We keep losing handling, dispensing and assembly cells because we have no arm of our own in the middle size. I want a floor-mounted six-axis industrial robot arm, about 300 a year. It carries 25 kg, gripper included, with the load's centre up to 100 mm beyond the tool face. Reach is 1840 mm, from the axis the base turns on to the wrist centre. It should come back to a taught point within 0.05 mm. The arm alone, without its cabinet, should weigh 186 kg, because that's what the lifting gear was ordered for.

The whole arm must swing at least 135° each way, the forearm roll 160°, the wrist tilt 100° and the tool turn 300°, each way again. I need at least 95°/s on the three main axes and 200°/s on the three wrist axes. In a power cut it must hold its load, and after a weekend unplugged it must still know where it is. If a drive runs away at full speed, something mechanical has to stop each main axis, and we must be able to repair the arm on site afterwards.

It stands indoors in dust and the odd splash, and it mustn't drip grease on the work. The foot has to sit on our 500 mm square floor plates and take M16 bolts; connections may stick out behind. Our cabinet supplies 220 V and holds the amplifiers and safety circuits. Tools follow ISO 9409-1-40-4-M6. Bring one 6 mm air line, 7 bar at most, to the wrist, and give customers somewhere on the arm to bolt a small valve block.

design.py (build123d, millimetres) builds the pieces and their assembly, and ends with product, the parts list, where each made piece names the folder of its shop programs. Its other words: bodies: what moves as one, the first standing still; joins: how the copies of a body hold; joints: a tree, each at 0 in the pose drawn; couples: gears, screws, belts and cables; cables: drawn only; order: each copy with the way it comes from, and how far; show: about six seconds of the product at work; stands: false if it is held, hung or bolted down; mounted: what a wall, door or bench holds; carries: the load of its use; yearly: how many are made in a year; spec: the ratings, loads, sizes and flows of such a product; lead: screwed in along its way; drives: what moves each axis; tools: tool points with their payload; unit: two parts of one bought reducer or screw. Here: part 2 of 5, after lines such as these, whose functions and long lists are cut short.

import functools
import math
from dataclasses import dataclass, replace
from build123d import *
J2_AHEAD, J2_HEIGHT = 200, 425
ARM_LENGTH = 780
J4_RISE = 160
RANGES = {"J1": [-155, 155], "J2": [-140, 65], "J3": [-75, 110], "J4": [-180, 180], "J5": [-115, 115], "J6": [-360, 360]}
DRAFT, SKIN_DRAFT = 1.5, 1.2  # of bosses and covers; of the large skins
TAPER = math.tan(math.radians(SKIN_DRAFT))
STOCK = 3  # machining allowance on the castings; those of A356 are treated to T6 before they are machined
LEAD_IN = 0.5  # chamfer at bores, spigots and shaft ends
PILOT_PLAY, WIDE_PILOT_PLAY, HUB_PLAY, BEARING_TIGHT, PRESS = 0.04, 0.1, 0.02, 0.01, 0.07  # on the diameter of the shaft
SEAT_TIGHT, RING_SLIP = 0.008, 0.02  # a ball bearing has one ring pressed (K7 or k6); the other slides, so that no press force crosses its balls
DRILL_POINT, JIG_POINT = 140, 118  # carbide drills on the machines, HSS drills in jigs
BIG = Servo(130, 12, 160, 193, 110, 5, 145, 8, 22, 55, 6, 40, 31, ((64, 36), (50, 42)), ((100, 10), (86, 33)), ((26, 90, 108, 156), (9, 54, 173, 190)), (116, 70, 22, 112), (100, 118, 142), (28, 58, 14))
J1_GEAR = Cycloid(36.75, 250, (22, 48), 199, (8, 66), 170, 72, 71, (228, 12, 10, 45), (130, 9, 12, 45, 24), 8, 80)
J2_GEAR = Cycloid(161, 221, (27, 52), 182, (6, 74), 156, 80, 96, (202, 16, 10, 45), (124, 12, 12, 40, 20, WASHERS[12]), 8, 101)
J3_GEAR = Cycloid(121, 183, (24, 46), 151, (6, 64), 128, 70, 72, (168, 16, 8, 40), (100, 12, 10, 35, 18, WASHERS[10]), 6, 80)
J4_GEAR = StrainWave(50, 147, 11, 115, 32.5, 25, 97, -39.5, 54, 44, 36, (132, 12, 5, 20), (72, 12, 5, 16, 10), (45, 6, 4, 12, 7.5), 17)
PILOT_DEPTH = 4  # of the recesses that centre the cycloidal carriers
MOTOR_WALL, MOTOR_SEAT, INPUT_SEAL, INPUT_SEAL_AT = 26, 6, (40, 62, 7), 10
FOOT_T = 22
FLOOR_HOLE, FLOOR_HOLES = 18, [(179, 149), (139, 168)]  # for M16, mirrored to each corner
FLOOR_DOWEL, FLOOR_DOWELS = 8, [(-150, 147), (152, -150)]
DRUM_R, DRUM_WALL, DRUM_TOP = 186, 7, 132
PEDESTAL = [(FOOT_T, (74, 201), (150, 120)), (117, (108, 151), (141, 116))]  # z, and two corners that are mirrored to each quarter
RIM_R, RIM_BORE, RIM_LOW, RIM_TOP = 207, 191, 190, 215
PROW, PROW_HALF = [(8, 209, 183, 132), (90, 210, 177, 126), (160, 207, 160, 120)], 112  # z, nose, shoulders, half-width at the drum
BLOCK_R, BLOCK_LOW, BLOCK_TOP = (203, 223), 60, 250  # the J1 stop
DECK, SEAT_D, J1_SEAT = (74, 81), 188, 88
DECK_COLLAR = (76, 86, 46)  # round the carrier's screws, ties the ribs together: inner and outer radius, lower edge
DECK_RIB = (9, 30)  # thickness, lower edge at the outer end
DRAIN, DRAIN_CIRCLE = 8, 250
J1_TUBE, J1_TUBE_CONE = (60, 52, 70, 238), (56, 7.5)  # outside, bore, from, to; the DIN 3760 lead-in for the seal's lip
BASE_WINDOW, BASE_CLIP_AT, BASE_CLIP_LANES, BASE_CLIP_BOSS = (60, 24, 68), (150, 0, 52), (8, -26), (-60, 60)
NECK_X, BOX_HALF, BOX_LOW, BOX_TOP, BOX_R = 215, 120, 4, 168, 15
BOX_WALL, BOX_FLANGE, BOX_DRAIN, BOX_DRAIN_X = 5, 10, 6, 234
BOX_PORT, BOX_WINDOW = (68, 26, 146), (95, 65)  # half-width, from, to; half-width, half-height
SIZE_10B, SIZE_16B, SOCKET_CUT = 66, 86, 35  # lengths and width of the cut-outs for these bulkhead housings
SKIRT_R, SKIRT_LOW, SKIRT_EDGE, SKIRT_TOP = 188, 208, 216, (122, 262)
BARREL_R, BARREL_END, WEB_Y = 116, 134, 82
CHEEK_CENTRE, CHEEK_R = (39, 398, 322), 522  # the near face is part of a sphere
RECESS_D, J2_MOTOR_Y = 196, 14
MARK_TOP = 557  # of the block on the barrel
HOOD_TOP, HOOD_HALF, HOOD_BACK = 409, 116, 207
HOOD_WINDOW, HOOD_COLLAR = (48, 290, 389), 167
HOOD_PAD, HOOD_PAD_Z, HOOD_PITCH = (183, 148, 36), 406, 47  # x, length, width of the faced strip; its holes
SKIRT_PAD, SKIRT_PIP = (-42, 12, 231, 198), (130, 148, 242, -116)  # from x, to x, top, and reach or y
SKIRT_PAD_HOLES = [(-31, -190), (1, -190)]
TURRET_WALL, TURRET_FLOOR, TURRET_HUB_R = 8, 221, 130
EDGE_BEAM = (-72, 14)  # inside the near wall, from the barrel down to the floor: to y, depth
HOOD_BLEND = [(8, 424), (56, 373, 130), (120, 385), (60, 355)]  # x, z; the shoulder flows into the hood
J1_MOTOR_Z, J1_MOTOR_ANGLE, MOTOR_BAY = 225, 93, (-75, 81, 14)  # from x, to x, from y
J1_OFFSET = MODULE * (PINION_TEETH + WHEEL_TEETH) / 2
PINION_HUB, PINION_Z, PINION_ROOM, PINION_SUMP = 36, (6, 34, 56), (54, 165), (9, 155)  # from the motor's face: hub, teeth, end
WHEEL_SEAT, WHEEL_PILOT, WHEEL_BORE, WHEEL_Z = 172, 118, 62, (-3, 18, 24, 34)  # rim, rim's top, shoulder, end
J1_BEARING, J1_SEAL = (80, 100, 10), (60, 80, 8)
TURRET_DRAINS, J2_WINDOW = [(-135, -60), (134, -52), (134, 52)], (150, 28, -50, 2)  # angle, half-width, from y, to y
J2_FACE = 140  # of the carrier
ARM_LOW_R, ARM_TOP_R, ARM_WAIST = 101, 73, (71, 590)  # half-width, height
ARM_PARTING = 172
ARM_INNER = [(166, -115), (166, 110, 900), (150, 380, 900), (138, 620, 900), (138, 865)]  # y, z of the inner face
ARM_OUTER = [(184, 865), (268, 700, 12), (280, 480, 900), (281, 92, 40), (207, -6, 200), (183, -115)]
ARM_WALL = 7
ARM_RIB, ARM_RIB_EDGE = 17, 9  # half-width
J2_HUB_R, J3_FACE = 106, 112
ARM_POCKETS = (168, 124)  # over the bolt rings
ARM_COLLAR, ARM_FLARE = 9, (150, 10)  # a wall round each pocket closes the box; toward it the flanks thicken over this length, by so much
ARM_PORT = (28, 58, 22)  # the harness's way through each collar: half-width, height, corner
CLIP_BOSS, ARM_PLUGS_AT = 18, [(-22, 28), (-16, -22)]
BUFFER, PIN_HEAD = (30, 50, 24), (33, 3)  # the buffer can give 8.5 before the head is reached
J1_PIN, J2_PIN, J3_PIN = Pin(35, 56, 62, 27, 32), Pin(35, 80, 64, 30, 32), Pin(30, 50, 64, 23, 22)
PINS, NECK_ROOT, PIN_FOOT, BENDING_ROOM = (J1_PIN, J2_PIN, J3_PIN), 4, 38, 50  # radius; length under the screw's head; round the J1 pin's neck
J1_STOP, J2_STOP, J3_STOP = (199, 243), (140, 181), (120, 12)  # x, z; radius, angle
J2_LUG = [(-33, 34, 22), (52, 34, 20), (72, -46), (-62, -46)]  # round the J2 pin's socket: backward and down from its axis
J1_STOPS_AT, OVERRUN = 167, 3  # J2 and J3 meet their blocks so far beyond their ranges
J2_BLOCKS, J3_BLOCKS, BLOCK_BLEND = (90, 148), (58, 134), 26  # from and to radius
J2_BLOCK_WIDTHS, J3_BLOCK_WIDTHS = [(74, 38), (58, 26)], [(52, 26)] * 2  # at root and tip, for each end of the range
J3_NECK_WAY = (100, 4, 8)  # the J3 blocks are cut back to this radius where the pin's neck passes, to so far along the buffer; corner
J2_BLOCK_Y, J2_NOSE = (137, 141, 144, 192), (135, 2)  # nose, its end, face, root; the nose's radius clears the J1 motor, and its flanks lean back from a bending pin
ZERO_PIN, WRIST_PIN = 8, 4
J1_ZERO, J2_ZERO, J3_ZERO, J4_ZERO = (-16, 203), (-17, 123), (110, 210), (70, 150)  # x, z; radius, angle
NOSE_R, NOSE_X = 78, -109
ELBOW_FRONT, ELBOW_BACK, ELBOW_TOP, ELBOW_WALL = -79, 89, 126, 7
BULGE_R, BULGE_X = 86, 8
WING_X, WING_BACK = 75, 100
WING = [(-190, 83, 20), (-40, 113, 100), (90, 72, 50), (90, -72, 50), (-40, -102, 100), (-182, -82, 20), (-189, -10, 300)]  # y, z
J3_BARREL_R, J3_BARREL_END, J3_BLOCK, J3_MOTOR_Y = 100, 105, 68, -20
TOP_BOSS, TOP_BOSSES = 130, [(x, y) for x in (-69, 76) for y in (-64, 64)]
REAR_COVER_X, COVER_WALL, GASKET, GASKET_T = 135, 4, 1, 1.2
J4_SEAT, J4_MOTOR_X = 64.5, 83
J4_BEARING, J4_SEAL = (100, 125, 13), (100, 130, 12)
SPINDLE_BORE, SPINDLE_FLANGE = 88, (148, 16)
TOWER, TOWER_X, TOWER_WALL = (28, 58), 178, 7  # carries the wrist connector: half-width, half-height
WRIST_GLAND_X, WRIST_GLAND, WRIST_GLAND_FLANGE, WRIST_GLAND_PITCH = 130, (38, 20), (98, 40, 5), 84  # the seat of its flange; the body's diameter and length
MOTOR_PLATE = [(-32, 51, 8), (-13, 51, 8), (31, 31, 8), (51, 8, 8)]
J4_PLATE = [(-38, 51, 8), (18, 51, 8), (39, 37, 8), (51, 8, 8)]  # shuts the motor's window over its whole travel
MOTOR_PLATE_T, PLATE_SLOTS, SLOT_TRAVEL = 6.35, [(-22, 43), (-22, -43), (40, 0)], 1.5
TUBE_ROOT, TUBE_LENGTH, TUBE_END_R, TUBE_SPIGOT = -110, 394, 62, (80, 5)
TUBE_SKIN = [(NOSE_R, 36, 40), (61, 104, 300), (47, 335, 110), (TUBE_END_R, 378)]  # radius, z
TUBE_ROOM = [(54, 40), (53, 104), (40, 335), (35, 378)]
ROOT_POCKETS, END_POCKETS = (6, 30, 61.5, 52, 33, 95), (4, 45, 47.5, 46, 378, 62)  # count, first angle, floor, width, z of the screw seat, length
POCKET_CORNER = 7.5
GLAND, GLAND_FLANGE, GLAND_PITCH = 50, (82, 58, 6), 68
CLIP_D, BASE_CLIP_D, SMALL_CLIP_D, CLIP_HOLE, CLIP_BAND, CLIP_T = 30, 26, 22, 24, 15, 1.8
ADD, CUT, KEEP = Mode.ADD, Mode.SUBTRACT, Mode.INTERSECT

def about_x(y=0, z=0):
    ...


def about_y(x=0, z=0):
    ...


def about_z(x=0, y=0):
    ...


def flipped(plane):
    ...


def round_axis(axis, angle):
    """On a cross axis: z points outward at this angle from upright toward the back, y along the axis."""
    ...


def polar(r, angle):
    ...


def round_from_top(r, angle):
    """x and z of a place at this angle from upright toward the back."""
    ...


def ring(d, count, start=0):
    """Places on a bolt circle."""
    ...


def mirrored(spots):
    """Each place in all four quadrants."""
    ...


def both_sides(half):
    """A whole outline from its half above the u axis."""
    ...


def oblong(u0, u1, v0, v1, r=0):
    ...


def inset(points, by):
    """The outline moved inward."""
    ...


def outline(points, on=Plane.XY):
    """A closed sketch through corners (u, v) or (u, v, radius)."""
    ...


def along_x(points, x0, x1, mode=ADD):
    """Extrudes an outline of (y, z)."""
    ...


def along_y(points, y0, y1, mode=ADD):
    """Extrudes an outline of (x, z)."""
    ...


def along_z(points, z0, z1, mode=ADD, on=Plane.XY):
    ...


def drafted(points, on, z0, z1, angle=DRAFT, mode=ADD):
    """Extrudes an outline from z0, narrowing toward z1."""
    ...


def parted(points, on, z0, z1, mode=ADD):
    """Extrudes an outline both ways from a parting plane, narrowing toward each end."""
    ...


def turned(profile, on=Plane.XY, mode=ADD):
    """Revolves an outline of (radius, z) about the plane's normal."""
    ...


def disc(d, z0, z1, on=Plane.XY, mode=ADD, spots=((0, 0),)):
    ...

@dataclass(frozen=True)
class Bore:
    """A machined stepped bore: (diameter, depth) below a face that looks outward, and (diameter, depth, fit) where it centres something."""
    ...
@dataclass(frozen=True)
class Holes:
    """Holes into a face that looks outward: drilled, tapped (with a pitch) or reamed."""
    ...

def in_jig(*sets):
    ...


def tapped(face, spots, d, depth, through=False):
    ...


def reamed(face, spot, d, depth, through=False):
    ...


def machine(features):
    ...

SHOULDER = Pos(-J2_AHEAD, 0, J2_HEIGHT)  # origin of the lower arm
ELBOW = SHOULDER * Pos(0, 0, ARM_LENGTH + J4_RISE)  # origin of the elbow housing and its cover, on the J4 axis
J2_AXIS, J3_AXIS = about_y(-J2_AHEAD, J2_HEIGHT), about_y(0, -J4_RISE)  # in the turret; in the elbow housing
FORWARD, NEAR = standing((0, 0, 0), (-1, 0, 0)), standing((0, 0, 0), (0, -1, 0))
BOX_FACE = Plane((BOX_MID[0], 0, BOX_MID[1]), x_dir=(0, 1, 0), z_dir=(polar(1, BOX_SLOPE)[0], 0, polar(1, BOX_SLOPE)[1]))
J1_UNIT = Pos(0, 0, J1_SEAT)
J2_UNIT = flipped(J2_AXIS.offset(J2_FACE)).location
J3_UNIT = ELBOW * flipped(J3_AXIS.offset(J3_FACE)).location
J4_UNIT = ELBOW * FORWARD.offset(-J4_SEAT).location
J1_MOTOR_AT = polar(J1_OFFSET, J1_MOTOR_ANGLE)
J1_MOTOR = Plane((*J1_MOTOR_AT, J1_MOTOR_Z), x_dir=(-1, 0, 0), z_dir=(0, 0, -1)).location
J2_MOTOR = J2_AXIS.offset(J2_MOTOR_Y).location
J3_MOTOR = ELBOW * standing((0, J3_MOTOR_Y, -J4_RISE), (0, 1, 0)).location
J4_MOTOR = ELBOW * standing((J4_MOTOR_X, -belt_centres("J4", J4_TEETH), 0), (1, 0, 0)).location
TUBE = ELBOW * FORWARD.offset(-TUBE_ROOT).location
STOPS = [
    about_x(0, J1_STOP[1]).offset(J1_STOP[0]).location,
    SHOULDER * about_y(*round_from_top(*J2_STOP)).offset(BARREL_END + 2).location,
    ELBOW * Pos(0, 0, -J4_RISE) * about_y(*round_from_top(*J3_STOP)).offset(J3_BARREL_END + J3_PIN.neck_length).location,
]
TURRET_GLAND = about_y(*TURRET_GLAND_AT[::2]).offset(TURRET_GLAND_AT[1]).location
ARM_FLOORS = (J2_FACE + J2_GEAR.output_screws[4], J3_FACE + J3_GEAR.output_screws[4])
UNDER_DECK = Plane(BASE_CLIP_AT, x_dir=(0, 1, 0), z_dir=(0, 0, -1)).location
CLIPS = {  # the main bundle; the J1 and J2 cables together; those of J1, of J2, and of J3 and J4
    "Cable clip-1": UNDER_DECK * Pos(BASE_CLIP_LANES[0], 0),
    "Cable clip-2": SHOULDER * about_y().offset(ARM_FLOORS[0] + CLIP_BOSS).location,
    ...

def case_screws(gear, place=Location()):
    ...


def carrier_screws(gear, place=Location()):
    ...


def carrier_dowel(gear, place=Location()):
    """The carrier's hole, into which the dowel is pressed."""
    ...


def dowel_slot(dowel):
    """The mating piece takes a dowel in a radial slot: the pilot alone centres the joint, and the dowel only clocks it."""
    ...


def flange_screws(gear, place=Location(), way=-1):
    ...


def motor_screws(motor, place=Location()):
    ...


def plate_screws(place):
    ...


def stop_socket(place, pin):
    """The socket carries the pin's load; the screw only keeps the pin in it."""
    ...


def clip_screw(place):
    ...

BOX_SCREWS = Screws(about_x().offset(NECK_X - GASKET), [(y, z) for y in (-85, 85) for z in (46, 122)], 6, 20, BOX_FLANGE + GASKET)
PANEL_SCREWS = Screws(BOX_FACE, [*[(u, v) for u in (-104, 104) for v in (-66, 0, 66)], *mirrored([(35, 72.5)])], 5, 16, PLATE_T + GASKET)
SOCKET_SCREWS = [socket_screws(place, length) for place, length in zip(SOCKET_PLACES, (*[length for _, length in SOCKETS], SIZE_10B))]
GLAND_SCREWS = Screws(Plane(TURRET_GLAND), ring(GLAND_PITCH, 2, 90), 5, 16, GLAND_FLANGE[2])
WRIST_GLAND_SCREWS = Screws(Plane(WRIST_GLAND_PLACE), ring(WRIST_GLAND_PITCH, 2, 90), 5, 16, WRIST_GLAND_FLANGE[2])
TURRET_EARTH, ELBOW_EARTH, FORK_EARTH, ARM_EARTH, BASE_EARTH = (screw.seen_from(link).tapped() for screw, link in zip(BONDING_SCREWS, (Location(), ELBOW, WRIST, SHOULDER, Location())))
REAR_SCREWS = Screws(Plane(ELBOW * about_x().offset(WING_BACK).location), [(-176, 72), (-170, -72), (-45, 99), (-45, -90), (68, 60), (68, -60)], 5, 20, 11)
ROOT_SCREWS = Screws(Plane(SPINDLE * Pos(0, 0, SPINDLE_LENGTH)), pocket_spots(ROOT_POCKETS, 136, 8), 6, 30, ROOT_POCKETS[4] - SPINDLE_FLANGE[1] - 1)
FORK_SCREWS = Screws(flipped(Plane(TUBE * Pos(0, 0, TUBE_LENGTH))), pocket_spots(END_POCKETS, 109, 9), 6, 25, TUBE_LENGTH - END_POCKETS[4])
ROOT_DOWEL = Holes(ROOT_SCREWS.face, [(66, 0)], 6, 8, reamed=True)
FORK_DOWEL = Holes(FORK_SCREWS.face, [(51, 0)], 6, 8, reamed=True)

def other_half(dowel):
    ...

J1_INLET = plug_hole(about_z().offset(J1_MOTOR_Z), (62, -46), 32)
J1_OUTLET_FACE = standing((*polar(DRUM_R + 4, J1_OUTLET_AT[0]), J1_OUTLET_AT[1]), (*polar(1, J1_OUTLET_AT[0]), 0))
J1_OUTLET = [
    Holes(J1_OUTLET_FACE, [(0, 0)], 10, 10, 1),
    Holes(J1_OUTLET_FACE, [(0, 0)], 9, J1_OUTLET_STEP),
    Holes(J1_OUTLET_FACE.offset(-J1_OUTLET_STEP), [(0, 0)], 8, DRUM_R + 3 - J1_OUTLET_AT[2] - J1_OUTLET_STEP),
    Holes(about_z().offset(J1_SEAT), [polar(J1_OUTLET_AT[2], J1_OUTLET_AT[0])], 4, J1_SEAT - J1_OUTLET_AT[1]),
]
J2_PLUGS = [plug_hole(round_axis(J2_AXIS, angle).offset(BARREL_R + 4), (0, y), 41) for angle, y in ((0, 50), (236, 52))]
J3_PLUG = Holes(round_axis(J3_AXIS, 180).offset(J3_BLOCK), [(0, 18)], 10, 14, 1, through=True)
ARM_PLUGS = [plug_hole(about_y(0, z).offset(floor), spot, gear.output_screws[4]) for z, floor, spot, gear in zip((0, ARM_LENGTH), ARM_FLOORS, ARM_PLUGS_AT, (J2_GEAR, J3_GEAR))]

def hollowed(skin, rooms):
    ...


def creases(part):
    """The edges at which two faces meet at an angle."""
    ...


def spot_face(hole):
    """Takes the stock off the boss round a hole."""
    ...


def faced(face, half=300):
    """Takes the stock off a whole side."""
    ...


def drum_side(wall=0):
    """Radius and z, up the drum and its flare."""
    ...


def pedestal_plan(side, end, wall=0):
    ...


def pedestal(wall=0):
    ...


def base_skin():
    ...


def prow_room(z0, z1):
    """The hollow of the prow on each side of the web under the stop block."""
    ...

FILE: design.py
@functools.cache
def base_rooms():
    inside, seat_low = DRUM_R - DRUM_WALL, J1_SEAT - J1_GEAR.output_screws[4] - 2
    (collar_in, collar_out, collar_low), (rib, rib_low) = DECK_COLLAR, DECK_RIB
    pipe = [(0, 0), (10, 0), (10, -110), (0, -110)]  # round the grease outlet
    with BuildPart() as above:
        turned([(0, J1_SEAT + PILOT_DEPTH + STOCK), (SEAT_D / 2, J1_SEAT + PILOT_DEPTH + STOCK), (SEAT_D / 2 + 1, DECK[1], 5), (inside, DECK[1], 5), drum_side(DRUM_WALL)[0], (RIM_BORE + 5, RIM_LOW - 10), (RIM_BORE, RIM_LOW), (RIM_BORE, 270), (0, 270)])
        add(prow_room(DECK[1], PROW[-1][0] - 2 * DRUM_WALL))
        turned(pipe, J1_OUTLET_FACE, CUT)
    with BuildPart() as below:
        pedestal(DRUM_WALL + 1)
        along_z(pedestal_plan(*PEDESTAL[0][1:], DRUM_WALL + 1), -30, FOOT_T)
        along_z(oblong(-240, 240, -240, 240), DECK[0] - 8, 200, CUT)
        turned([(0, -30), (inside + 1, -30), (inside, DECK[0], 5), (0, DECK[0])])
        turned([(0, seat_low), (collar_in, seat_low, 3), (collar_in + 0.5, collar_low, 3), (collar_out - 1, collar_low, 3), (collar_out, DECK[0], 5), (SEAT_D / 2, DECK[0]), (SEAT_D / 2, 90), (0, 90)], mode=CUT)
        add(prow_room(FOOT_T - 8, DECK[0]))
        for turn in (30, 90, 150, 210, 270, 330):  # ribs under the deck
            along_z([(collar_in + 4, collar_low), (collar_out + 4, collar_low), (220, rib_low), (220, 90), (collar_in + 4, 90)], -rib / 2, rib / 2, CUT, Plane(Rot(0, 0, turn) * Plane.XZ.location))
        turned(pipe, J1_OUTLET_FACE, CUT)
        along_z(oblong(BASE_CLIP_AT[0] - 10, BASE_CLIP_AT[0] + 10, *BASE_CLIP_BOSS, 5), BASE_CLIP_AT[2] - STOCK, 90, CUT)
        disc(J1_TUBE[1] - 2 * STOCK, 0, 100)
        along_x(oblong(-BASE_WINDOW[0], BASE_WINDOW[0], *BASE_WINDOW[1:], 10), BASE_CLIP_AT[0] + 12, 195)  # the harness's way into the neck
    with BuildPart() as neck:
        along_x(oblong(-BOX_HALF + 7, BOX_HALF - 7, FOOT_T + 2, BOX_TOP - 7, 8), 150, NECK_X - GASKET - 10)
        turned([(0, 0), (DRUM_R + 0.5, 0), *drum_side(-0.5), (0, RIM_LOW)], mode=CUT)
        along_x(oblong(-BOX_PORT[0], BOX_PORT[0], *BOX_PORT[1:], 10), NECK_X - 13, NECK_X + 40)
    return [above.part, below.part, neck.part]


BASE_SEAT = Bore(about_z().offset(J1_SEAT + PILOT_DEPTH), ((J1_GEAR.carrier, PILOT_DEPTH, "H7"), (J1_TUBE[0], J1_SEAT + PILOT_DEPTH - J1_TUBE[2], "H7"), (J1_TUBE[1], 32)))
DRAINS = ring(DRAIN_CIRCLE, 6)  # one between each two ribs
BASE_JIG = [Holes(about_z().offset(DECK[1]), DRAINS, DRAIN, DECK[1] - DECK[0], through=True)]
BASE_BELOW = [
    Holes(flipped(Plane.XY), mirrored(FLOOR_HOLES), FLOOR_HOLE, FOOT_T, through=True),
    Holes(flipped(Plane.XY), [(x, -y) for x, y in FLOOR_DOWELS], FLOOR_DOWEL, FOOT_T, reamed=True, through=True),
    carrier_screws(J1_GEAR, J1_UNIT).seats(STOCK),
    carrier_screws(J1_GEAR, J1_UNIT).clearance(),
    clip_screw(CLIPS["Cable clip-1"]).tapped(),
    clip_screw(CLIPS["Base cable clip-1"]).tapped(),
    BASE_EARTH,
]
BASE_ABOVE = [BASE_SEAT, dowel_slot(carrier_dowel(J1_GEAR, J1_UNIT))]
BASE_BEHIND = [BOX_SCREWS.tapped(through=10)]
BASE_PORTS = in_jig(*J1_OUTLET, reamed(NEAR.offset(RIM_R + 3), J1_ZERO, ZERO_PIN, RIM_R + 5 - RIM_BORE, through=True))


def make_base():
    with BuildPart() as base:
        add(hollowed(base_skin(), base_rooms()))
        faced(flipped(Plane.XY))
        along_z(oblong(-150, 150, -10, BOX_TOP + 5), 0, 10, CUT, BOX_SCREWS.face)
        disc(SEAT_D + 8, J1_SEAT + PILOT_DEPTH, J1_SEAT + 12, mode=CUT)
        along_z(inset(oblong(*BASE_CLIP_BOSS, -10, 10), -0.5), 0, STOCK + 1, CUT, Plane(UNDER_DECK))
        machine(BASE_JIG + BASE_BELOW + BASE_ABOVE + BASE_BEHIND + BASE_PORTS)
    return base.part


@functools.cache
def box_skin():
    with BuildPart() as skin:
        drafted(oblong(-BOX_HALF, BOX_HALF, BOX_LOW, BOX_TOP, BOX_R), Plane.YZ, NECK_X - STOCK, 345, 1)
        along_z(oblong(-150, 150, -150, 150), STOCK, 100, CUT, BOX_FACE)
    return skin.part


@functools.cache
def box_rooms():
    with BuildPart() as room:
        drafted(inset(oblong(-BOX_HALF, BOX_HALF, BOX_LOW, BOX_TOP, BOX_R), BOX_WALL), Plane.YZ, NECK_X + BOX_FLANGE + 1, 345, 1)
        along_z(oblong(-150, 150, -150, 150), -BOX_FLANGE, 100, CUT, BOX_FACE)
        fillet(room.edges().filter_by(lambda edge: edge.center().X < NECK_X + BOX_FLANGE + 2), 3)
        drafted(oblong(-BOX_PORT[0], BOX_PORT[0], *BOX_PORT[1:], 10), Plane.YZ, NECK_X + 15, NECK_X - 30)
        drafted(oblong(-BOX_WINDOW[0], BOX_WINDOW[0], -BOX_WINDOW[1], BOX_WINDOW[1], 12), BOX_FACE, -BOX_FLANGE - 2, 16, 0)
    return [room.part]


BOX_RIM = about_x().offset(NECK_X)
BOX_INSIDE = [BOX_SCREWS.seats(2), replace(BOX_SCREWS.clearance(), depth=BOX_FLANGE)]
BOX_BEHIND = [PANEL_SCREWS.tapped(through=BOX_FLANGE)]
BOX_JIG = in_jig(Holes(flipped(about_z().offset(BOX_LOW)), [(BOX_DRAIN_X, 0)], BOX_DRAIN, BOX_WALL + 1, through=True))  # lets out what condenses


def make_connector_box():
    with BuildPart() as box:
        add(hollowed(box_skin(), box_rooms()))
        faced(flipped(BOX_RIM))
        faced(BOX_FACE)
        machine(BOX_INSIDE + BOX_BEHIND + BOX_JIG)
    return box.part


def shoulder_side(wall=0):
    """The shoulder from the side: round the barrel, and down to the skirt in front and behind."""
    centre, r = Vector(-J2_AHEAD, J2_HEIGHT), BARREL_R - wall
    chin, crest, brow = (centre + Vector(*polar(r, a)) for a in (213, 150, 78))
    front, back = (-174 + 1.2 * wall, SKIRT_EDGE - 2), (150 - 1.1 * wall, SKIRT_EDGE - 2)
    with BuildSketch(Plane.XZ) as side:
        with BuildLine():
            ThreePointArc(chin, crest, brow)
            Spline(brow, (-40 - 0.6 * wall, 474 - 0.8 * wall), (65 - 0.8 * wall, 359 - 0.6 * wall), back, tangents=[polar(1, -12), polar(1, -64)])
            Polyline(back, front, chin)
        make_face()
    return side.sketch


def barrel_swell(y):
    """The draft of the shoulder and its barrel, which are parted at y = 0."""
    return (BARREL_END + STOCK - abs(y)) * TAPER


def shoulder_body(wall=0):
    with BuildPart() as shoulder:
        loft([Pos(0, y, 0) * shoulder_side(wall - barrel_swell(y)) for y in (-148, 0, WEB_Y - wall)], ruled=True)
        with Locations(CHEEK_CENTRE):
            Sphere(CHEEK_R - wall, rotation=(0, 0, 90), mode=KEEP)
    return shoulder.part


def hood_body(wall=0):
    plan = lambda back, half, z: outline(inset(both_sides([(20 - 3 * wall, HOOD_HALF), (85, HOOD_HALF, 250), (back - 1.5 * wall, half, 12), (back - 1.5 * wall + 2.5, 0)]), wall), Plane.XY.offset(z))
    with BuildPart() as hood:
        loft([plan(158, 94, SKIRT_EDGE - 1), plan(180, 98, 275), plan(HOOD_BACK, 94, HOOD_TOP + 4)])
        parted([(-20, 200), (230, 200), (230, HOOD_TOP - wall), (172, HOOD_TOP - wall, 30), (85, 376 - wall, 150), (-20, 374 - wall)], Plane.XZ, -130, 130, KEEP)
    return hood.part


def clear_j1_block(wall=0):
    """Cuts the groove in which the base's rim and stop block pass."""
    r, top = BLOCK_R[0] - 3 - wall, BLOCK_TOP + 3 + wall
    turned([(SKIRT_R - 1, 180), (300, 180), (300, top + 6), (r, top), (r, RIM_TOP + 4), (SKIRT_R - 1, RIM_TOP + 3)], mode=CUT)


def stop_lug(place, pin, angle, depth):
    """Round a stop's socket, widening toward the axis"""
    r = pin.boss / 2
    drafted([(8 - r, r, r - 2), (r - 8, r, r - 2), (r + 18, -40), (-r - 18, -40)], Plane(place * Rot(0, 0, angle + 180)).offset(-pin.neck_length), -depth, STOCK, SKIN_DRAFT)


def roofed_underside(z, half):
    """Gives a flat underside its draft: it keeps this height so far from the parting."""
    along_x([(-half - 10, z - 20), (half + 10, z - 20), (half + 10, z + 10 * TAPER), (0, z - half * TAPER), (-half - 10, z + 10 * TAPER)], -250, 250, CUT)


def turret_skirt():
    with BuildPart() as skirt:
        turned([(0, SKIRT_LOW - 6), (SKIRT_R, SKIRT_LOW - 6), (SKIRT_R, SKIRT_EDGE), SKIRT_TOP, (0, SKIRT_TOP[1] + 5)])
        roofed_underside(SKIRT_LOW + 1, SKIRT_R)
    return skirt.part


def turret_hub():
    low, (x, y) = J1_SEAT + J1_GEAR.flange[1] - 2, J1_MOTOR_AT
    with BuildPart() as hub:
        turned([(0, low - 4), (TURRET_HUB_R - 2, low - 4), (TURRET_HUB_R - 1, 170), (TURRET_HUB_R - 22, 182), (TURRET_HUB_R - 21, SKIRT_LOW - 3, 8), (TURRET_HUB_R - 10, SKIRT_LOW + 2), (0, SKIRT_LOW + 2)])
        roofed_underside(low, TURRET_HUB_R)
        along_z([(x - 38, 40), (x + 38, 40), (x + 35, y + 36, 33), (x - 35, y + 36, 33)], 150, SKIRT_LOW)  # round the J1 pinion
    return hub.part


@functools.cache
def turret_skin():
    x, y = J1_MOTOR_AT
    with BuildPart() as skin:
        add([shoulder_body(), hood_body()])
        parted(HOOD_BLEND, Plane.XZ, -10, HOOD_HALF - 2)
        turned([(0, WEB_Y), (BARREL_R + barrel_swell(WEB_Y), WEB_Y), (BARREL_R, BARREL_END + STOCK), (0, BARREL_END + STOCK)], J2_AXIS)
        drafted(oblong(x - 72, x + 72, 194, SKIRT_EDGE - 1, 5), Plane.XZ, -20, -y - 70, SKIN_DRAFT)  # under the J1 motor's screws
        drafted(oblong(J1_ZERO[0] - 11, J1_ZERO[0] + 11, J1_ZERO[1] - 11, SKIRT_EDGE - 1, 5), Plane.XZ, 90, SKIRT_R + 2, SKIN_DRAFT)  # rib for the J1 zero
        drafted(oblong(*SKIRT_PAD[:2], SKIRT_LOW + 2, SKIRT_PAD[2], 3), Plane.XZ, 130, SKIRT_PAD[3])
        drafted(oblong(*SKIRT_PIP[:2], SKIRT_EDGE - 2, SKIRT_PIP[2], 8), Plane.XZ, 50, -SKIRT_PIP[3])
        drafted(J2_LUG, TURRET_SOCKETS[1].face, -TURRET_SOCKETS[1].face.origin.Y, 0, SKIN_DRAFT)
        clear_j1_block()
        add([turret_skirt(), turret_hub()])
        turned([(0, -30), (J1_PIN.boss / 2 - 1, -30), (J1_PIN.boss / 2 - 1, 1), (0, STOCK)], TURRET_SOCKETS[0].face)
        turned([(0, -30), (GLAND_FLANGE[0] / 2 + 2, -30), (GLAND_FLANGE[0] / 2 + 1, STOCK), (0, STOCK)], Plane(TURRET_GLAND))
        with BuildPart(mode=Mode.PRIVATE) as mark:  # block of the J2 zero
            drafted(oblong(-26, 26, BARREL_R - 10, MARK_TOP - J2_HEIGHT + 1, 4), flipped(J2_AXIS), -WEB_Y - 4, 2 - BARREL_END)
            fillet(mark.faces().sort_by(Axis.Y)[0].edges(), 3)
        add(mark.part)
        for port, _ in J2_PLUGS:
            disc(26, -14, 0, port.face, spots=port.spots)
    return skin.part


MOTOR_PAD = oblong(-66, 66, -66, 66, 14)
J1_PAD = oblong(*[middle + way * BIG.side / 2 for middle in J1_MOTOR_AT for way in (-1, 1)], 25)


def edge_beam():
    """The shoulder's back runs on under the hood, and takes the J2 moment down to the floor."""
    to_y, depth = EDGE_BEAM
    with BuildPart() as beam:
        extrude(Pos(0, to_y, 0) * shoulder_side(-12), 60, dir=(0, -1, 0))
        extrude(Pos(0, to_y, 0) * shoulder_side(depth), 60, dir=(0, -1, 0), mode=CUT)
        along_z([(-60, -140), (200, -140), (200, to_y - 1), (0, to_y - 1, 80), (-60, to_y - 30)], 200, 560, KEEP)
    return beam.part

@functools.cache
def turret_rooms():
    with BuildPart() as inside:
        add(shoulder_body(TURRET_WALL))
        disc(2 * BARREL_R - 8, -200, 200, J2_AXIS, CUT)
        add(hood_body(TURRET_WALL))
        clear_j1_block(TURRET_WALL)
        along_z(oblong(*MOTOR_BAY, 230, 12), 210, 570)
        along_z([(32, 100, 25), (110, 98, 80), (166, 76, 40), (166, -76, 40), (135, -92, 30), (85, EDGE_BEAM[0] + 4, 80), (32, EDGE_BEAM[0] + 28, 45)], 330, 450)  # the hood's mouth
        add(edge_beam(), mode=CUT)
        window = oblong(-HOOD_WINDOW[0], HOOD_WINDOW[0], *HOOD_WINDOW[1:], 30)
        along_x([*inset(window, -TURRET_WALL)[:2], *[(way * (HOOD_WINDOW[0] + TURRET_WALL), HOOD_TOP) for way in (1, -1)]], HOOD_COLLAR, 240, CUT)  # a collar round the window
        along_x(window, 140, 240)
        for socket, pin in zip(TURRET_SOCKETS, PINS):
            turned([(0, -pin.socket - 22), (12, -pin.socket - 22), (pin.boss / 2 - 0.5, -pin.socket - 4), (pin.boss / 2 - 0.5, 8), (0, 8)], socket.face, CUT)
        for name in ("Small cable clip-1", "Small cable clip-2"):
            along_z(oblong(CLIP_HOLE - 16, CLIP_HOLE + 8, -8, 8, 6), -60, 0, CUT, Plane(CLIPS[name]))
        along_z(oblong(-300, 300, -300, 300), 200, TURRET_FLOOR, CUT)
        along_z(J1_PAD, 200, J1_MOTOR_Z + STOCK, CUT)
        disc(J1_SEAL[1] + 4, 200, J1_MOTOR_Z, mode=CUT)  # a kerb keeps the floor's water from the J1 seal
        disc(24, 200, J1_MOTOR_Z, mode=CUT, spots=J1_INLET[0].spots)
        disc(16, -5, STOCK, TURRET_EARTH.face, CUT)
    with BuildPart() as recess:
        angle, half, *span = J2_WINDOW
        turned([(0, -160), (RECESS_D / 2, -160), (RECESS_D / 2, J2_MOTOR_Y - STOCK), (0, J2_MOTOR_Y - STOCK)], J2_AXIS)
        along_z(oblong(-half, half, *span, 10), 80, 120, on=round_axis(J2_AXIS, angle))  # the J2 cables' window
    with BuildPart() as j1_chamber:
        bearing_at = WHEEL_SEAT + WHEEL_Z[2]
        turned([(0, 100), (J1_GEAR.pilot / 2 - STOCK, 100), (J1_GEAR.pilot / 2 - STOCK, 153), (90, 156), (89, bearing_at, 6), (37, bearing_at), (29, 210), (29, 230), (0, 230)])
        half, floor = PINION_SUMP  # for the head of the pinion's screw
        along_z(oblong(J1_OFFSET - 30, J1_OFFSET + half, -half, half, half - 0.5), floor, PINION_ROOM[1] + 4, on=Plane(Rot(0, 0, J1_MOTOR_ANGLE)))
    with BuildPart() as j2_chamber:
        floor, seat = J2_MOTOR_Y + MOTOR_WALL, J2_FACE - J2_GEAR.flange[1] + STOCK
        turned([(0, 0), (20, 0), (20, floor, 3), (J2_GEAR.pilot / 2 - STOCK, floor, 6), (J2_GEAR.pilot / 2 - STOCK, seat), (J2_GEAR.flange_d / 2 - 2, seat), (J2_GEAR.flange_d / 2 - 2, 170), (0, 170)], J2_AXIS)
    return [inside.part, recess.part, j1_chamber.part, j2_chamber.part]


def motor_seat(place):
    """Pilot, seal seat and passage for a large motor's input gear."""
    return Bore(flipped(Plane(place)), ((BIG.pilot, MOTOR_SEAT, "H7"), (INPUT_SEAL[1], INPUT_SEAL_AT + INPUT_SEAL[2], "H7"), (46, MOTOR_WALL + 3)))


def case_seat(gear, place, mouth):
    """The recess and pilot that take a cycloidal reducer's case, from a mouth so far below its output face."""
    return Bore(flipped(Plane(place * Pos(0, 0, mouth))), ((gear.flange_d + 2, gear.flange[1] - mouth), (gear.pilot, gear.case[1] + 2 - mouth, "H7")))


J1_CASE_FACE = case_screws(J1_GEAR, J1_UNIT).face
TURRET_BELOW = [
    Bore(J1_CASE_FACE, ((J1_GEAR.pilot, J1_GEAR.case[1] + 2 - J1_GEAR.flange[1], "H7"),)),
    Bore(flipped(about_z().offset(WHEEL_SEAT + WHEEL_Z[2])), ((J1_BEARING[1] + RING_SLIP, J1_BEARING[2], "G7"), (94, J1_BEARING[2] + 1), (J1_SEAL[1], J1_BEARING[2] + 1 + J1_SEAL[2], "H7"), (64, 30))),
    replace(case_screws(J1_GEAR, J1_UNIT).tapped(), run_out=1.6),
]
TURRET_ABOVE = [
    Bore(flipped(Plane(J1_MOTOR)), ((BIG.pilot, MOTOR_SEAT, "H7"), (PINION_ROOM[0], J1_MOTOR_Z - PINION_ROOM[1]))),
    motor_screws(BIG, J1_MOTOR).tapped(),
    spot_face(TURRET_EARTH),
    TURRET_EARTH,
]
TURRET_FAR = [
    case_seat(J2_GEAR, J2_UNIT, J2_FACE - BARREL_END),
    case_screws(J2_GEAR, J2_UNIT).tapped(),
    Bore(Plane(TURRET_GLAND), ((GLAND, 30),)),
    GLAND_SCREWS.tapped(),
    reamed(flipped(J2_AXIS).offset(-WEB_Y - 4), J2_ZERO, ZERO_PIN, BARREL_END - WEB_Y - 6, through=True),
]
TURRET_NEAR = [Bore(flipped(Plane(J2_MOTOR)).offset(STOCK), ((RECESS_D - 16, STOCK),)), motor_seat(J2_MOTOR), motor_screws(BIG, J2_MOTOR).tapped()]
TURRET_SOCKETS, TURRET_STOP_THREADS = zip(*[stop_socket(place, pin) for place, pin in zip(STOPS[:2], PINS)])
J1_STOP_ROOM = Bore(about_x(0, J1_STOP[1]).offset(SKIRT_R), ((BENDING_ROOM, SKIRT_R - J1_STOP[0] + J1_PIN.neck_length),))
TURRET_DRAIN_HOLES = Holes(flipped(about_z().offset(SKIRT_LOW - 4)), [(x, -y) for x, y in TURRET_DRAINS], DRAIN, TURRET_FLOOR - SKIRT_LOW + 4, through=True, point=JIG_POINT)
HOOD_FACE, HOOD_STRIP = about_z(HOOD_PAD[0]).offset(HOOD_PAD_Z), oblong(-HOOD_PAD[2] / 2, HOOD_PAD[2] / 2, -HOOD_PAD[1] / 2, HOOD_PAD[1] / 2, 15)
TURRET_JIG = in_jig(
    *J1_INLET, *J2_PLUGS[0], *J2_PLUGS[1], *TURRET_STOP_THREADS,
    *[clip_screw(CLIPS[f"Small cable clip-{k}"]).tapped() for k in (1, 2)],
    tapped(HOOD_FACE, [(0, k * HOOD_PITCH) for k in (-1, 0, 1)], 6, 8),
    tapped(about_z().offset(SKIRT_PAD[2] - 1), SKIRT_PAD_HOLES, 4, SKIRT_PAD[2] - RIM_TOP - 4, through=True),
    reamed(NEAR.offset(SKIRT_R), J1_ZERO, ZERO_PIN, 14),
)


def make_turret():
    with BuildPart() as turret:
        add(hollowed(turret_skin(), turret_rooms()))
        faced(J1_CASE_FACE)
        disc(2 * MARK_TOP - 2 * J2_HEIGHT + 20, BARREL_END, BARREL_END + 10, J2_AXIS, CUT)
        disc(GLAND_FLANGE[0] + 6, 0, STOCK + 1, Plane(TURRET_GLAND), CUT)
        along_z(inset(J1_PAD, -1), J1_MOTOR_Z, J1_MOTOR_Z + STOCK + 1, CUT)
        along_z(HOOD_STRIP, 0, 10, CUT, HOOD_FACE)
        machine([*TURRET_BELOW, *TURRET_ABOVE, *TURRET_FAR, *TURRET_NEAR, J1_STOP_ROOM, *TURRET_SOCKETS, TURRET_DRAIN_HOLES, *TURRET_JIG])
    return turret.part


def arm_side(shrink, y):
    """The lower arm from the side: a round end on each axis and hollow flanks."""
    low, top, waist = ARM_LOW_R - shrink, ARM_TOP_R - shrink, ARM_WAIST[0] - shrink
    with BuildSketch(Plane.XZ.offset(-y)) as side:
        with BuildLine():
            ThreePointArc((-low, 0), (0, -low), (low, 0))
            for way in (1, -1):
                Spline((way * low, 0), (way * (low - 11), 210), (way * (waist + 8), 385), (way * waist, ARM_WAIST[1]), (way * top, ARM_LENGTH), tangents=[(0, 1), (0, 1)])
            ThreePointArc((top, ARM_LENGTH), (0, ARM_LENGTH + top), (-top, ARM_LENGTH))
        make_face()
    return side.sketch


def arm_body(wall=0):
    with BuildPart() as body:
        loft([arm_side(wall + 1.2, 130), arm_side(wall, ARM_PARTING)], ruled=True)
        loft([arm_side(wall, ARM_PARTING), arm_side(wall + 3.2, 228), arm_side(wall + 10, 284)])
        along_x(inset(ARM_INNER + ARM_OUTER, wall), -120, 120, KEEP)
        fillet([edge for edge in creases(body.part) if edge.center().Y > ARM_PARTING + wall], 10 - wall)
        if not wall:
            fillet(creases(body.part), 4)
    return body.part


ARM_HUBS = [(J2_GEAR, SHOULDER.inverse() * J2_UNIT), (J3_GEAR, SHOULDER.inverse() * J3_UNIT)]
J3_ZERO_AT = round_from_top(*J3_ZERO)


def stop_blocks(stop, travel, radii, z, widths, hub_r):
    """From the side, the two blocks that a buffer meets at the ends of its travel. Their faces are radial, and blend into the hub."""
    lap = math.degrees(math.asin(BUFFER[1] / 2 / stop[0]))
    blocks = []
    for end, way, (root, tip) in zip(travel, (-1, 1), widths):
        sin, cos = round_from_top(1, stop[1] + end + way * (OVERRUN + lap))
        foot = [(radii[0] - 10, -2 * BLOCK_BLEND, 0), (hub_r + 5, 0, BLOCK_BLEND)]
        heel = math.sqrt(radii[1] ** 2 - tip**2)
        blocks.append([(r * sin + way * back * cos, z + r * cos - way * back * sin, round_) for r, back, round_ in (*foot, (radii[1], 0, 4), (heel, tip, 10), (radii[0] - 1.5 * BLOCK_BLEND, root, 0))])
    return blocks


def j3_blocks():
    """They stand on the hub's floor, and leave the pin's neck room to bend."""
    r, along, corner = J3_NECK_WAY
    low, step, out = J3_BARREL_END + 4, J3_BARREL_END + J3_PIN.neck_length + along, J3_BLOCKS[1] + 10
    with BuildPart() as blocks:
        for block in stop_blocks(J3_STOP, RANGES["J3"], J3_BLOCKS, ARM_LENGTH, J3_BLOCK_WIDTHS, ARM_TOP_R):
            drafted(block, Plane.XZ, -ARM_PARTING, -low)
        turned([(r - 1, low - 1), (out, low - 1), (out, step), (r, step, corner)], about_y(0, ARM_LENGTH), CUT)
    return blocks.part


@functools.cache
def arm_skin():
    j2_face, j3_face = J2_FACE - PILOT_DEPTH - STOCK, J3_FACE - PILOT_DEPTH - STOCK
    with BuildPart() as skin:
        add(arm_body())
        with BuildPart(mode=Mode.PRIVATE) as rib:  # along the inner face, rising to both hubs
            drafted(oblong(-ARM_RIB, ARM_RIB, 60, ARM_LENGTH - 40), Plane.XZ, -ARM_PARTING + 3, -100, 3)
            along_x([(170, 50), (139, 50), (143, 400, 2400), (112, ARM_LENGTH - 100), (112, ARM_LENGTH), (170, ARM_LENGTH)], -30, 30, KEEP)
            fillet([edge for edge in creases(rib.part) if edge.length > 50 and edge.center().Y < 150], ARM_RIB_EDGE)
        add(rib.part)
        turned([(0, j2_face), (J2_HUB_R - 1, j2_face), (J2_HUB_R, ARM_PARTING), (ARM_LOW_R - 8, ARM_PARTING + 8), (0, ARM_PARTING + 8)], about_y())
        turned([(0, j3_face), (ARM_TOP_R - 3, j3_face), (ARM_TOP_R - 2, 143), (0, 143)], about_y(0, ARM_LENGTH))
        drafted(oblong(-30, 30, 90, 140, 5), Plane.XZ, -ARM_PARTING + 2, -J2_FACE + 2, 3)  # blocks of the two zeros
        drafted(oblong(-32, 32, ARM_LENGTH - 126, ARM_LENGTH - 60, 5), Plane.XZ, -143, -116, 3)
        turned([(0, J3_BARREL_END + 4), (11, J3_BARREL_END + 4), (13, 143), (0, 143)], about_y(J3_ZERO_AT[0], ARM_LENGTH + J3_ZERO_AT[1]))
        (nose_y, step_y, face_y, root_y), (nose_r, lean) = J2_BLOCK_Y, J2_NOSE
        for block, nose in zip(*[stop_blocks(J2_STOP, [-end for end in reversed(RANGES["J2"])], (J2_BLOCKS[0], r), 0, J2_BLOCK_WIDTHS, J2_HUB_R) for r in (J2_BLOCKS[1], nose_r)]):
            sections = ((nose, lean, nose_y), (nose, lean / 2, step_y), (block, 0.7, face_y), (block, 0, ARM_PARTING), (block, 0.6, root_y))
            loft([outline(inset(points, by), Plane.XZ.offset(-y)) for points, by, y in sections], ruled=True)
        add(j3_blocks())
    return skin.part


def collar_side(z, way, d, half):
    """One half of the room's end, from the side: in from the flank, and round the collar of the pocket at z."""
    (run, thicker), r = ARM_FLARE, d / 2 + ARM_COLLAR
    x = half - ARM_WALL - thicker
    return [(0, z + way * r * 1.22, r), (x, z + way * (r * 1.22 - 0.7 * x), 10), (half + 4, z + way * (run + r / 2))]


@functools.cache
def arm_rooms():
    low, top = (collar_side(*end) for end in zip((0, ARM_LENGTH), (1, -1), ARM_POCKETS, (ARM_LOW_R, ARM_TOP_R)))
    half, height, corner = ARM_PORT
    with BuildPart() as room:
        add(arm_body(ARM_WALL))
        flank = [*low, (ARM_LOW_R + 4, ARM_LENGTH / 2), *top[::-1]]
        along_y([*flank, *[(-x, *rest) for x, *rest in flank[-2:0:-1]]], 100, 300, KEEP)
        for z, way, d, floor in zip((0, ARM_LENGTH), (1, -1), ARM_POCKETS, ARM_FLOORS):
            along_z(oblong(-half, half, floor + CLIP_BOSS - 1, floor + CLIP_BOSS - 1 + height, corner), z + way * d / 4, z + way * (d / 2 + 40))
        for z, d, floor in zip((0, ARM_LENGTH), ARM_POCKETS, ARM_FLOORS):  # over the bolt rings, open to the far side
            turned([(0, floor + 2), (d / 2, floor + 2, 3), (d / 2, 284), (d / 2 - 1, 315), (0, 315)], about_y(0, z))
            drafted(oblong(-33, 33, z - 11, z + 11, 6), Plane.XZ, -floor, -floor - CLIP_BOSS - STOCK, 2, CUT)
    return [room.part]


ARM_INNER_CUTS = [Bore(Plane(place).offset(PILOT_DEPTH), ((gear.carrier, PILOT_DEPTH, "H7"),)) for gear, place in ARM_HUBS]
ARM_SLOTS = [dowel_slot(carrier_dowel(*hub)) for hub in ARM_HUBS]
ARM_OUTER_CUTS = [carrier_screws(gear, place).seats(STOCK) for gear, place in ARM_HUBS]
ARM_CLIPS = [clip_screw(CLIPS[f"Cable clip-{k}"]).seen_from(SHOULDER) for k in (2, 3)]
ARM_PLUG_SEATS = [spot_face(port) for port, _ in ARM_PLUGS]
ARM_PASSAGES = in_jig(*[passage for _, passage in ARM_PLUGS])
ARM_SCREW_HOLES = in_jig(*[carrier_screws(*hub).clearance() for hub in ARM_HUBS])
ARM_JIG = in_jig(
    ARM_EARTH, *[screw.tapped() for screw in ARM_CLIPS], *[thread for thread, _ in ARM_PLUGS], *ARM_SCREW_HOLES,
    reamed(NEAR.offset(-BARREL_END - 3), J2_ZERO, ZERO_PIN, 14),
    reamed(NEAR.offset(-J3_BARREL_END - 4), (J3_ZERO_AT[0], ARM_LENGTH + J3_ZERO_AT[1]), ZERO_PIN, 14),
)


def make_lower_arm():
    with BuildPart() as arm:
        add(hollowed(arm_skin(), arm_rooms()))
        along_y(oblong(-120, 120, -120, 112), 120, J2_FACE - PILOT_DEPTH, CUT)
        along_y(oblong(-80, 80, ARM_LENGTH - 80, ARM_LENGTH + 80), 100, J3_FACE - PILOT_DEPTH, CUT)
        for screw in ARM_CLIPS:
            along_z(oblong(-35, 35, -14, 14), 0, STOCK + 1, CUT, screw.face)
        machine(ARM_INNER_CUTS + ARM_SLOTS + ARM_OUTER_CUTS + ARM_PLUG_SEATS + ARM_PASSAGES + ARM_JIG)
    return arm.part


def elbow_half(x):
    """The nose's radius and the box's half-width, which have draft toward the front."""
    return NOSE_R + (x - NOSE_X + STOCK) * TAPER


def motor_window(left=0, right=0):
    """A small motor's way through a wall, with a notch for its plugs and this much room beside them."""
    return [(-33, -32, 4), (33, -32, 4), (33, 32, 4), (12 + right, 32, 3), (12 + right, 44, 4), (-12 - left, 44, 4), (-12 - left, 32, 3), (-33, 32, 4)]


ELBOW_STOP = ELBOW.inverse() * STOPS[2]


@functools.cache
def elbow_skin():
    nose, back = NOSE_X - STOCK, ELBOW_BACK - 4
    with BuildPart() as skin:
        along_z(both_sides([(ELBOW_FRONT, elbow_half(ELBOW_FRONT), 9), (back, elbow_half(back)), (ELBOW_BACK, elbow_half(back) - 4)]), 0, ELBOW_TOP)
        with BuildPart(mode=Mode.PRIVATE) as blend:  # the nose flows into the box
            turned([(0, NOSE_X + 3), (NOSE_R - 1, NOSE_X + 3), (NOSE_R + 4, ELBOW_FRONT - 3, 26), (NOSE_R + 38, ELBOW_FRONT + 1), (NOSE_R + 38, ELBOW_FRONT + 9), (0, ELBOW_FRONT + 9)], about_x())
            along_z(both_sides([(NOSE_X, NOSE_R - 14), (ELBOW_FRONT + 3, NOSE_R - 2.5), (0, NOSE_R - 2.5)]), 0, ELBOW_TOP, KEEP)
        turned([(0, nose), (NOSE_R, nose), (elbow_half(WING_X), WING_X), (0, WING_X)], about_x())
        add(blend.part)
        turned([(0, BULGE_X), (BULGE_R, BULGE_X, 7), (BULGE_R + 1.5, WING_X + 6), (0, WING_X + 6)], about_x())
        with BuildPart(mode=Mode.PRIVATE) as wing:
            drafted(WING, Plane.YZ, WING_BACK + STOCK, WING_X, SKIN_DRAFT)
            fillet(wing.faces().sort_by(Axis.X)[0].edges(), 5)
        add(wing.part)
        side = -elbow_half(WING_X)  # a fillet between the box and the wing
        along_z([(WING_X - 14, side + 1), (WING_X - 0.5, side - 0.5, 9), (WING_X + 1, side - 14), (WING_X + 3, side + 3)], 10, 96)
        along_y([(-J3_BLOCK, -50), (-J3_BLOCK, -J4_RISE - J3_BLOCK, 14), (J3_BLOCK, -J4_RISE - J3_BLOCK, 14), (J3_BLOCK, -50)], J3_MOTOR_Y + 2, 44)
        along_z(MOTOR_PAD, -STOCK, 3, on=Plane(ELBOW.inverse() * J3_MOTOR))
        turned([(0, 28), (J3_BARREL_R - 13, 28, 5), (J3_BARREL_R, 50, 30), (J3_BARREL_R, J3_BARREL_END + STOCK), (0, J3_BARREL_END + STOCK)], J3_AXIS)
        along_z(oblong(-60, 60, 30, 68, 8), -J4_RISE + 60, -25)  # web between the two barrels
        stop_lug(ELBOW_STOP, J3_PIN, J3_STOP[1], J3_PIN.socket + 8)
        drafted(oblong(-11, 11, 74, J3_BARREL_END - 0.5, 3), round_axis(J3_AXIS, J3_ZERO[1]), J3_BARREL_R - 6, J3_ZERO[0] + 9, 3)  # lug of the J3 zero
        disc(16, -5, STOCK, ELBOW_EARTH.face)
        disc(18, ELBOW_TOP - 30, TOP_BOSS + STOCK, spots=TOP_BOSSES)
    return skin.part


ELBOW_J3, ELBOW_J4 = ELBOW.inverse() * J3_UNIT, ELBOW.inverse() * J4_UNIT
J4_FLANGE_X, J4_NOSE_DEPTH = J4_SEAT - J4_GEAR.flange_t, J4_SEAL[2] + J4_BEARING[2]


@functools.cache
def elbow_rooms():
    inside = lambda x: elbow_half(x) - ELBOW_WALL
    with BuildPart() as stop_boss:  # behind the J3 stop's socket, clear of the spindle
        turned([(0, J3_PIN.foot - 24), (12, J3_PIN.foot - 24), (J3_PIN.boss / 2 - 2, J3_PIN.foot - 4), (J3_PIN.boss / 2 - 2, -J3_PIN.neck_length), (0, -J3_PIN.neck_length)], Plane(ELBOW_STOP))
        disc(J4_BEARING[0] + 4, -20, 60, about_x(), CUT)
    with BuildPart() as j4_room:
        along_z(both_sides([(x, inside(x) - 0.5, 5) for x in (ELBOW_FRONT + ELBOW_WALL, ELBOW_BACK - ELBOW_WALL)]), 0, ELBOW_TOP - ELBOW_WALL)
        disc(2 * BULGE_R - 8, J4_FLANGE_X - 20, 120, about_x(), CUT)
        disc(22, ELBOW_TOP - 24, ELBOW_TOP, mode=CUT, spots=TOP_BOSSES)
        pilot, recess, nose = J4_GEAR.body / 2 - STOCK, J4_GEAR.flange_d / 2 - STOCK, J4_BEARING[1] / 2 - 6
        turned([(0, -145), (nose, -145), (nose, ELBOW_FRONT + 2), (inside(ELBOW_FRONT), ELBOW_FRONT + 2, 4), (inside(J4_FLANGE_X - 19), J4_FLANGE_X - 19, 4), (pilot, J4_FLANGE_X - 19), (pilot, J4_FLANGE_X + STOCK), (recess, J4_FLANGE_X + STOCK), (recess, 130), (0, 130)], about_x())
        add(stop_boss.part, mode=CUT)
    with BuildPart() as j3_chamber:
        floor, seat, pilot = J3_MOTOR_Y + MOTOR_WALL, J3_FACE - J3_GEAR.flange[1] + STOCK, J3_GEAR.pilot / 2 - STOCK
        turned([(0, -55), (20, -55), (20, floor, 3), (56, floor, 5), (56, 37, 4), (pilot, 37, 4), (pilot, seat), (J3_GEAR.flange_d / 2 - 2, seat), (J3_GEAR.flange_d / 2 - 2, 140), (0, 140)], J3_AXIS)
    with BuildPart() as window:
        along_z(motor_window(), -35, 45, on=Plane(ELBOW.inverse() * J4_MOTOR))
    return [j4_room.part, j3_chamber.part, window.part]


PLATE_POCKET, J4_PLATE_POCKET = (inset(both_sides(half), -SLOT_TRAVEL - 0.5) for half in (MOTOR_PLATE, J4_PLATE))
ELBOW_BEHIND = [
    Bore(about_x().offset(WING_BACK), ((J4_GEAR.flange_d + 1, WING_BACK - J4_FLANGE_X), (J4_GEAR.body, WING_BACK - J4_FLANGE_X + 20, "H7"))),
    plate_screws(J4_MOTOR).seen_from(ELBOW).tapped(through=J4_MOTOR_X - WING_X),
    REAR_SCREWS.seen_from(ELBOW).tapped(),
    spot_face(ELBOW_EARTH),
    ELBOW_EARTH,
]
ELBOW_AHEAD = [Bore(FORWARD.offset(-NOSE_X), ((J4_SEAL[1], J4_SEAL[2], "H7"), (J4_BEARING[1] - SEAT_TIGHT, J4_NOSE_DEPTH, "K7"), (J4_BEARING[1] - 7, J4_NOSE_DEPTH + 8))), reamed(FORWARD.offset(-NOSE_X), polar(*J4_ZERO), WRIST_PIN, 8)]
ELBOW_SOCKET, ELBOW_STOP_THREAD = stop_socket(ELBOW_STOP, J3_PIN)
ELBOW_FAR = [
    case_seat(J3_GEAR, ELBOW_J3, J3_FACE - J3_BARREL_END),
    case_screws(J3_GEAR, ELBOW_J3).tapped(),
    ELBOW_SOCKET,
    reamed(flipped(J3_AXIS).offset(-74), J3_ZERO_AT, ZERO_PIN, J3_BARREL_END - 74, through=True),
]
ELBOW_NEAR = [motor_seat(ELBOW.inverse() * J3_MOTOR), motor_screws(BIG, J3_MOTOR).seen_from(ELBOW).tapped()]
ELBOW_ABOVE = [tapped(about_z().offset(TOP_BOSS), TOP_BOSSES, 8, 14)]
ELBOW_JIG = in_jig(J3_PLUG, ELBOW_STOP_THREAD, flange_screws(J4_GEAR, ELBOW_J4).tapped(), *[clip_screw(CLIPS[name]).seen_from(ELBOW).tapped() for name in ("Cable clip-4", "Small cable clip-3")])


def make_elbow_housing():
    with BuildPart() as elbow:
        add(hollowed(elbow_skin(), elbow_rooms()))
        along_x(inset(WING, -1), WING_BACK, WING_BACK + STOCK + 1, CUT)
        faced(FORWARD.offset(-NOSE_X))
        faced(about_y().offset(J3_BARREL_END))
        faced(about_z().offset(TOP_BOSS))
        along_z(inset(MOTOR_PAD, -1), -STOCK - 1, 0, CUT, Plane(ELBOW.inverse() * J3_MOTOR))
        along_z(J4_PLATE_POCKET, 0, 20, CUT, Plane(ELBOW.inverse() * J4_MOTOR))
        machine(ELBOW_BEHIND + ELBOW_AHEAD + ELBOW_FAR + ELBOW_NEAR + ELBOW_ABOVE + ELBOW_JIG)
    return elbow.part


def lugs(width, z0, z1, on, spots, edge):
    """Leaves drafted screw bosses in a room, each tied into the nearest wall."""
    wall = outline(edge).face().outer_wire()
    for spot in spots:
        outward = wall.closest_points(Vector(spot))[0] - Vector(spot)
        boss = Plane(on.location * Pos(*spot) * Rot(0, 0, math.degrees(math.atan2(outward.Y, outward.X))))
        drafted(oblong(-width / 2 - 1, 30, -width / 2 - 1, width / 2 + 1, width / 2), boss, z1, z0, mode=CUT)


REAR_RIM, REAR_COVER_H = about_x().offset(WING_BACK + GASKET), REAR_COVER_X - WING_BACK - GASKET
REAR_COVER_SCREWS = replace(REAR_SCREWS, face=REAR_RIM, grip=REAR_SCREWS.grip - GASKET)
TOWER_PLAN, TOWER_FACE = oblong(-TOWER[0], TOWER[0], -TOWER[1], TOWER[1], 10), about_x().offset(TOWER_X)
TOWER_WINDOW = oblong(-SOCKET_CUT / 2, SOCKET_CUT / 2, -SIZE_10B / 2, SIZE_10B / 2, 3.5)


@functools.cache
def rear_cover_skin():
    with BuildPart() as skin:
        drafted(WING, REAR_RIM, -STOCK, REAR_COVER_H, 2)
        fillet(skin.faces().sort_by(Axis.X)[-1].edges(), 6)
        drafted(TOWER_PLAN, Plane.YZ, REAR_COVER_X - 1, TOWER_X + STOCK, 2)
    return skin.part


@functools.cache
def rear_cover_rooms():
    with BuildPart() as room:
        drafted(inset(WING, COVER_WALL), REAR_RIM, -STOCK, REAR_COVER_H - COVER_WALL, 2)
        fillet(room.faces().sort_by(Axis.X)[-1].edges(), 4)
        lugs(14, -STOCK - 1, REAR_COVER_H, REAR_RIM, REAR_SCREWS.spots, WING)
        drafted(inset(TOWER_PLAN, COVER_WALL), Plane.YZ, REAR_COVER_X - COVER_WALL - 1, TOWER_X - TOWER_WALL, 2)
        for way in (1, -1):  # bosses for the gland
            drafted(oblong(-6.5, 6.5, way * (WRIST_GLAND_PITCH / 2 - 7.5), way * (TOWER[1] + 5), 5), Plane.YZ, TOWER_X, WRIST_GLAND_X, 1, CUT)
    return [room.part]


REAR_COVER_CUTS = [
    REAR_COVER_SCREWS.seats(REAR_COVER_X - WING_BACK - REAR_SCREWS.grip),
    REAR_COVER_SCREWS.clearance(),
    SOCKET_SCREWS[2].seen_from(ELBOW).tapped(through=TOWER_WALL),
]
REAR_COVER_JIG = in_jig(WRIST_GLAND_SCREWS.seen_from(ELBOW).tapped())


def make_rear_cover():
    with BuildPart() as cover:
        add(hollowed(rear_cover_skin(), rear_cover_rooms()))
        faced(flipped(REAR_RIM))
        faced(TOWER_FACE)
        along_z(TOWER_WINDOW, -TOWER_WALL - 1, 0, CUT, TOWER_FACE)
        machine(REAR_COVER_CUTS + REAR_COVER_JIG)
    return cover.part


TUBE_RECESS = SPINDLE_FLANGE[1] + 1
TUBE_END = TUBE_LENGTH + TUBE_SPIGOT[1]

@functools.cache
def tube_skin():
    with BuildPart() as skin:
        turned([(0, -STOCK), (NOSE_R - 1.5, -STOCK), (NOSE_R, 1), *TUBE_SKIN, (TUBE_END_R, TUBE_LENGTH), (TUBE_END_R - 2, TUBE_LENGTH + STOCK), (TUBE_SPIGOT[0] / 2 + STOCK, TUBE_LENGTH + STOCK + 1), (TUBE_SPIGOT[0] / 2 + 2, TUBE_END + STOCK - 0.5), (0, TUBE_END + STOCK)])
    return skin.part


@functools.cache
def tube_rooms():
    mouth = SPINDLE_FLANGE[0] / 2 - STOCK
    with BuildPart() as room:
        turned([(0, -45), (mouth - 1, -44), (mouth, -10), (mouth, TUBE_RECESS - STOCK), (TUBE_ROOM[0][0], TUBE_RECESS - STOCK), *TUBE_ROOM, (TUBE_ROOM[-1][0], TUBE_END + 40), (0, TUBE_END + 41)])
    return [room.part]


def tube_pockets():
    """Each screw pocket: the plane of its floor, with y along the tube away from the flange."""
    out = []
    for (count, first, floor, width, seat, length), way in ((ROOT_POCKETS, 1), (END_POCKETS, -1)):
        for k in range(count):
            out.append((Plane((*polar(floor, first + 360 * k / count), seat), x_dir=(*polar(way, first + 360 * k / count + 90), 0), z_dir=(*polar(1, first + 360 * k / count), 0)), oblong(-width / 2, width / 2, 0, length, POCKET_CORNER)))
    return out


TUBE_ROOT_CUTS = [ROOT_SCREWS.seen_from(TUBE).clearance(), other_half(ROOT_DOWEL).seen_from(TUBE), Holes(about_z().offset(ROOT_POCKETS[4]), [polar(*J4_ZERO)], WRIST_PIN + 0.5, ROOT_POCKETS[4] - TUBE_RECESS, through=True)]
TUBE_END_CUTS = [FORK_SCREWS.seen_from(TUBE).clearance(), other_half(FORK_DOWEL).seen_from(TUBE)]


def make_forearm_tube():
    with BuildPart() as tube:
        add(hollowed(tube_skin(), tube_rooms()))
        faced(flipped(Plane.XY))
        Bore(flipped(Plane.XY), ((SPINDLE_FLANGE[0], TUBE_RECESS, "H7"),)).cut()
        spigot = (TUBE_SPIGOT[0] - PILOT_PLAY) / 2
        turned([(70, TUBE_LENGTH), (spigot, TUBE_LENGTH), (spigot, TUBE_END - LEAD_IN), (spigot - LEAD_IN, TUBE_END), (0, TUBE_END), (0, TUBE_END + 10), (70, TUBE_END + 10)], mode=CUT)
        for floor, pocket in tube_pockets():
            along_z(pocket, 0, 30, CUT, floor)
        machine(TUBE_ROOT_CUTS + TUBE_END_CUTS)
    return tube.part
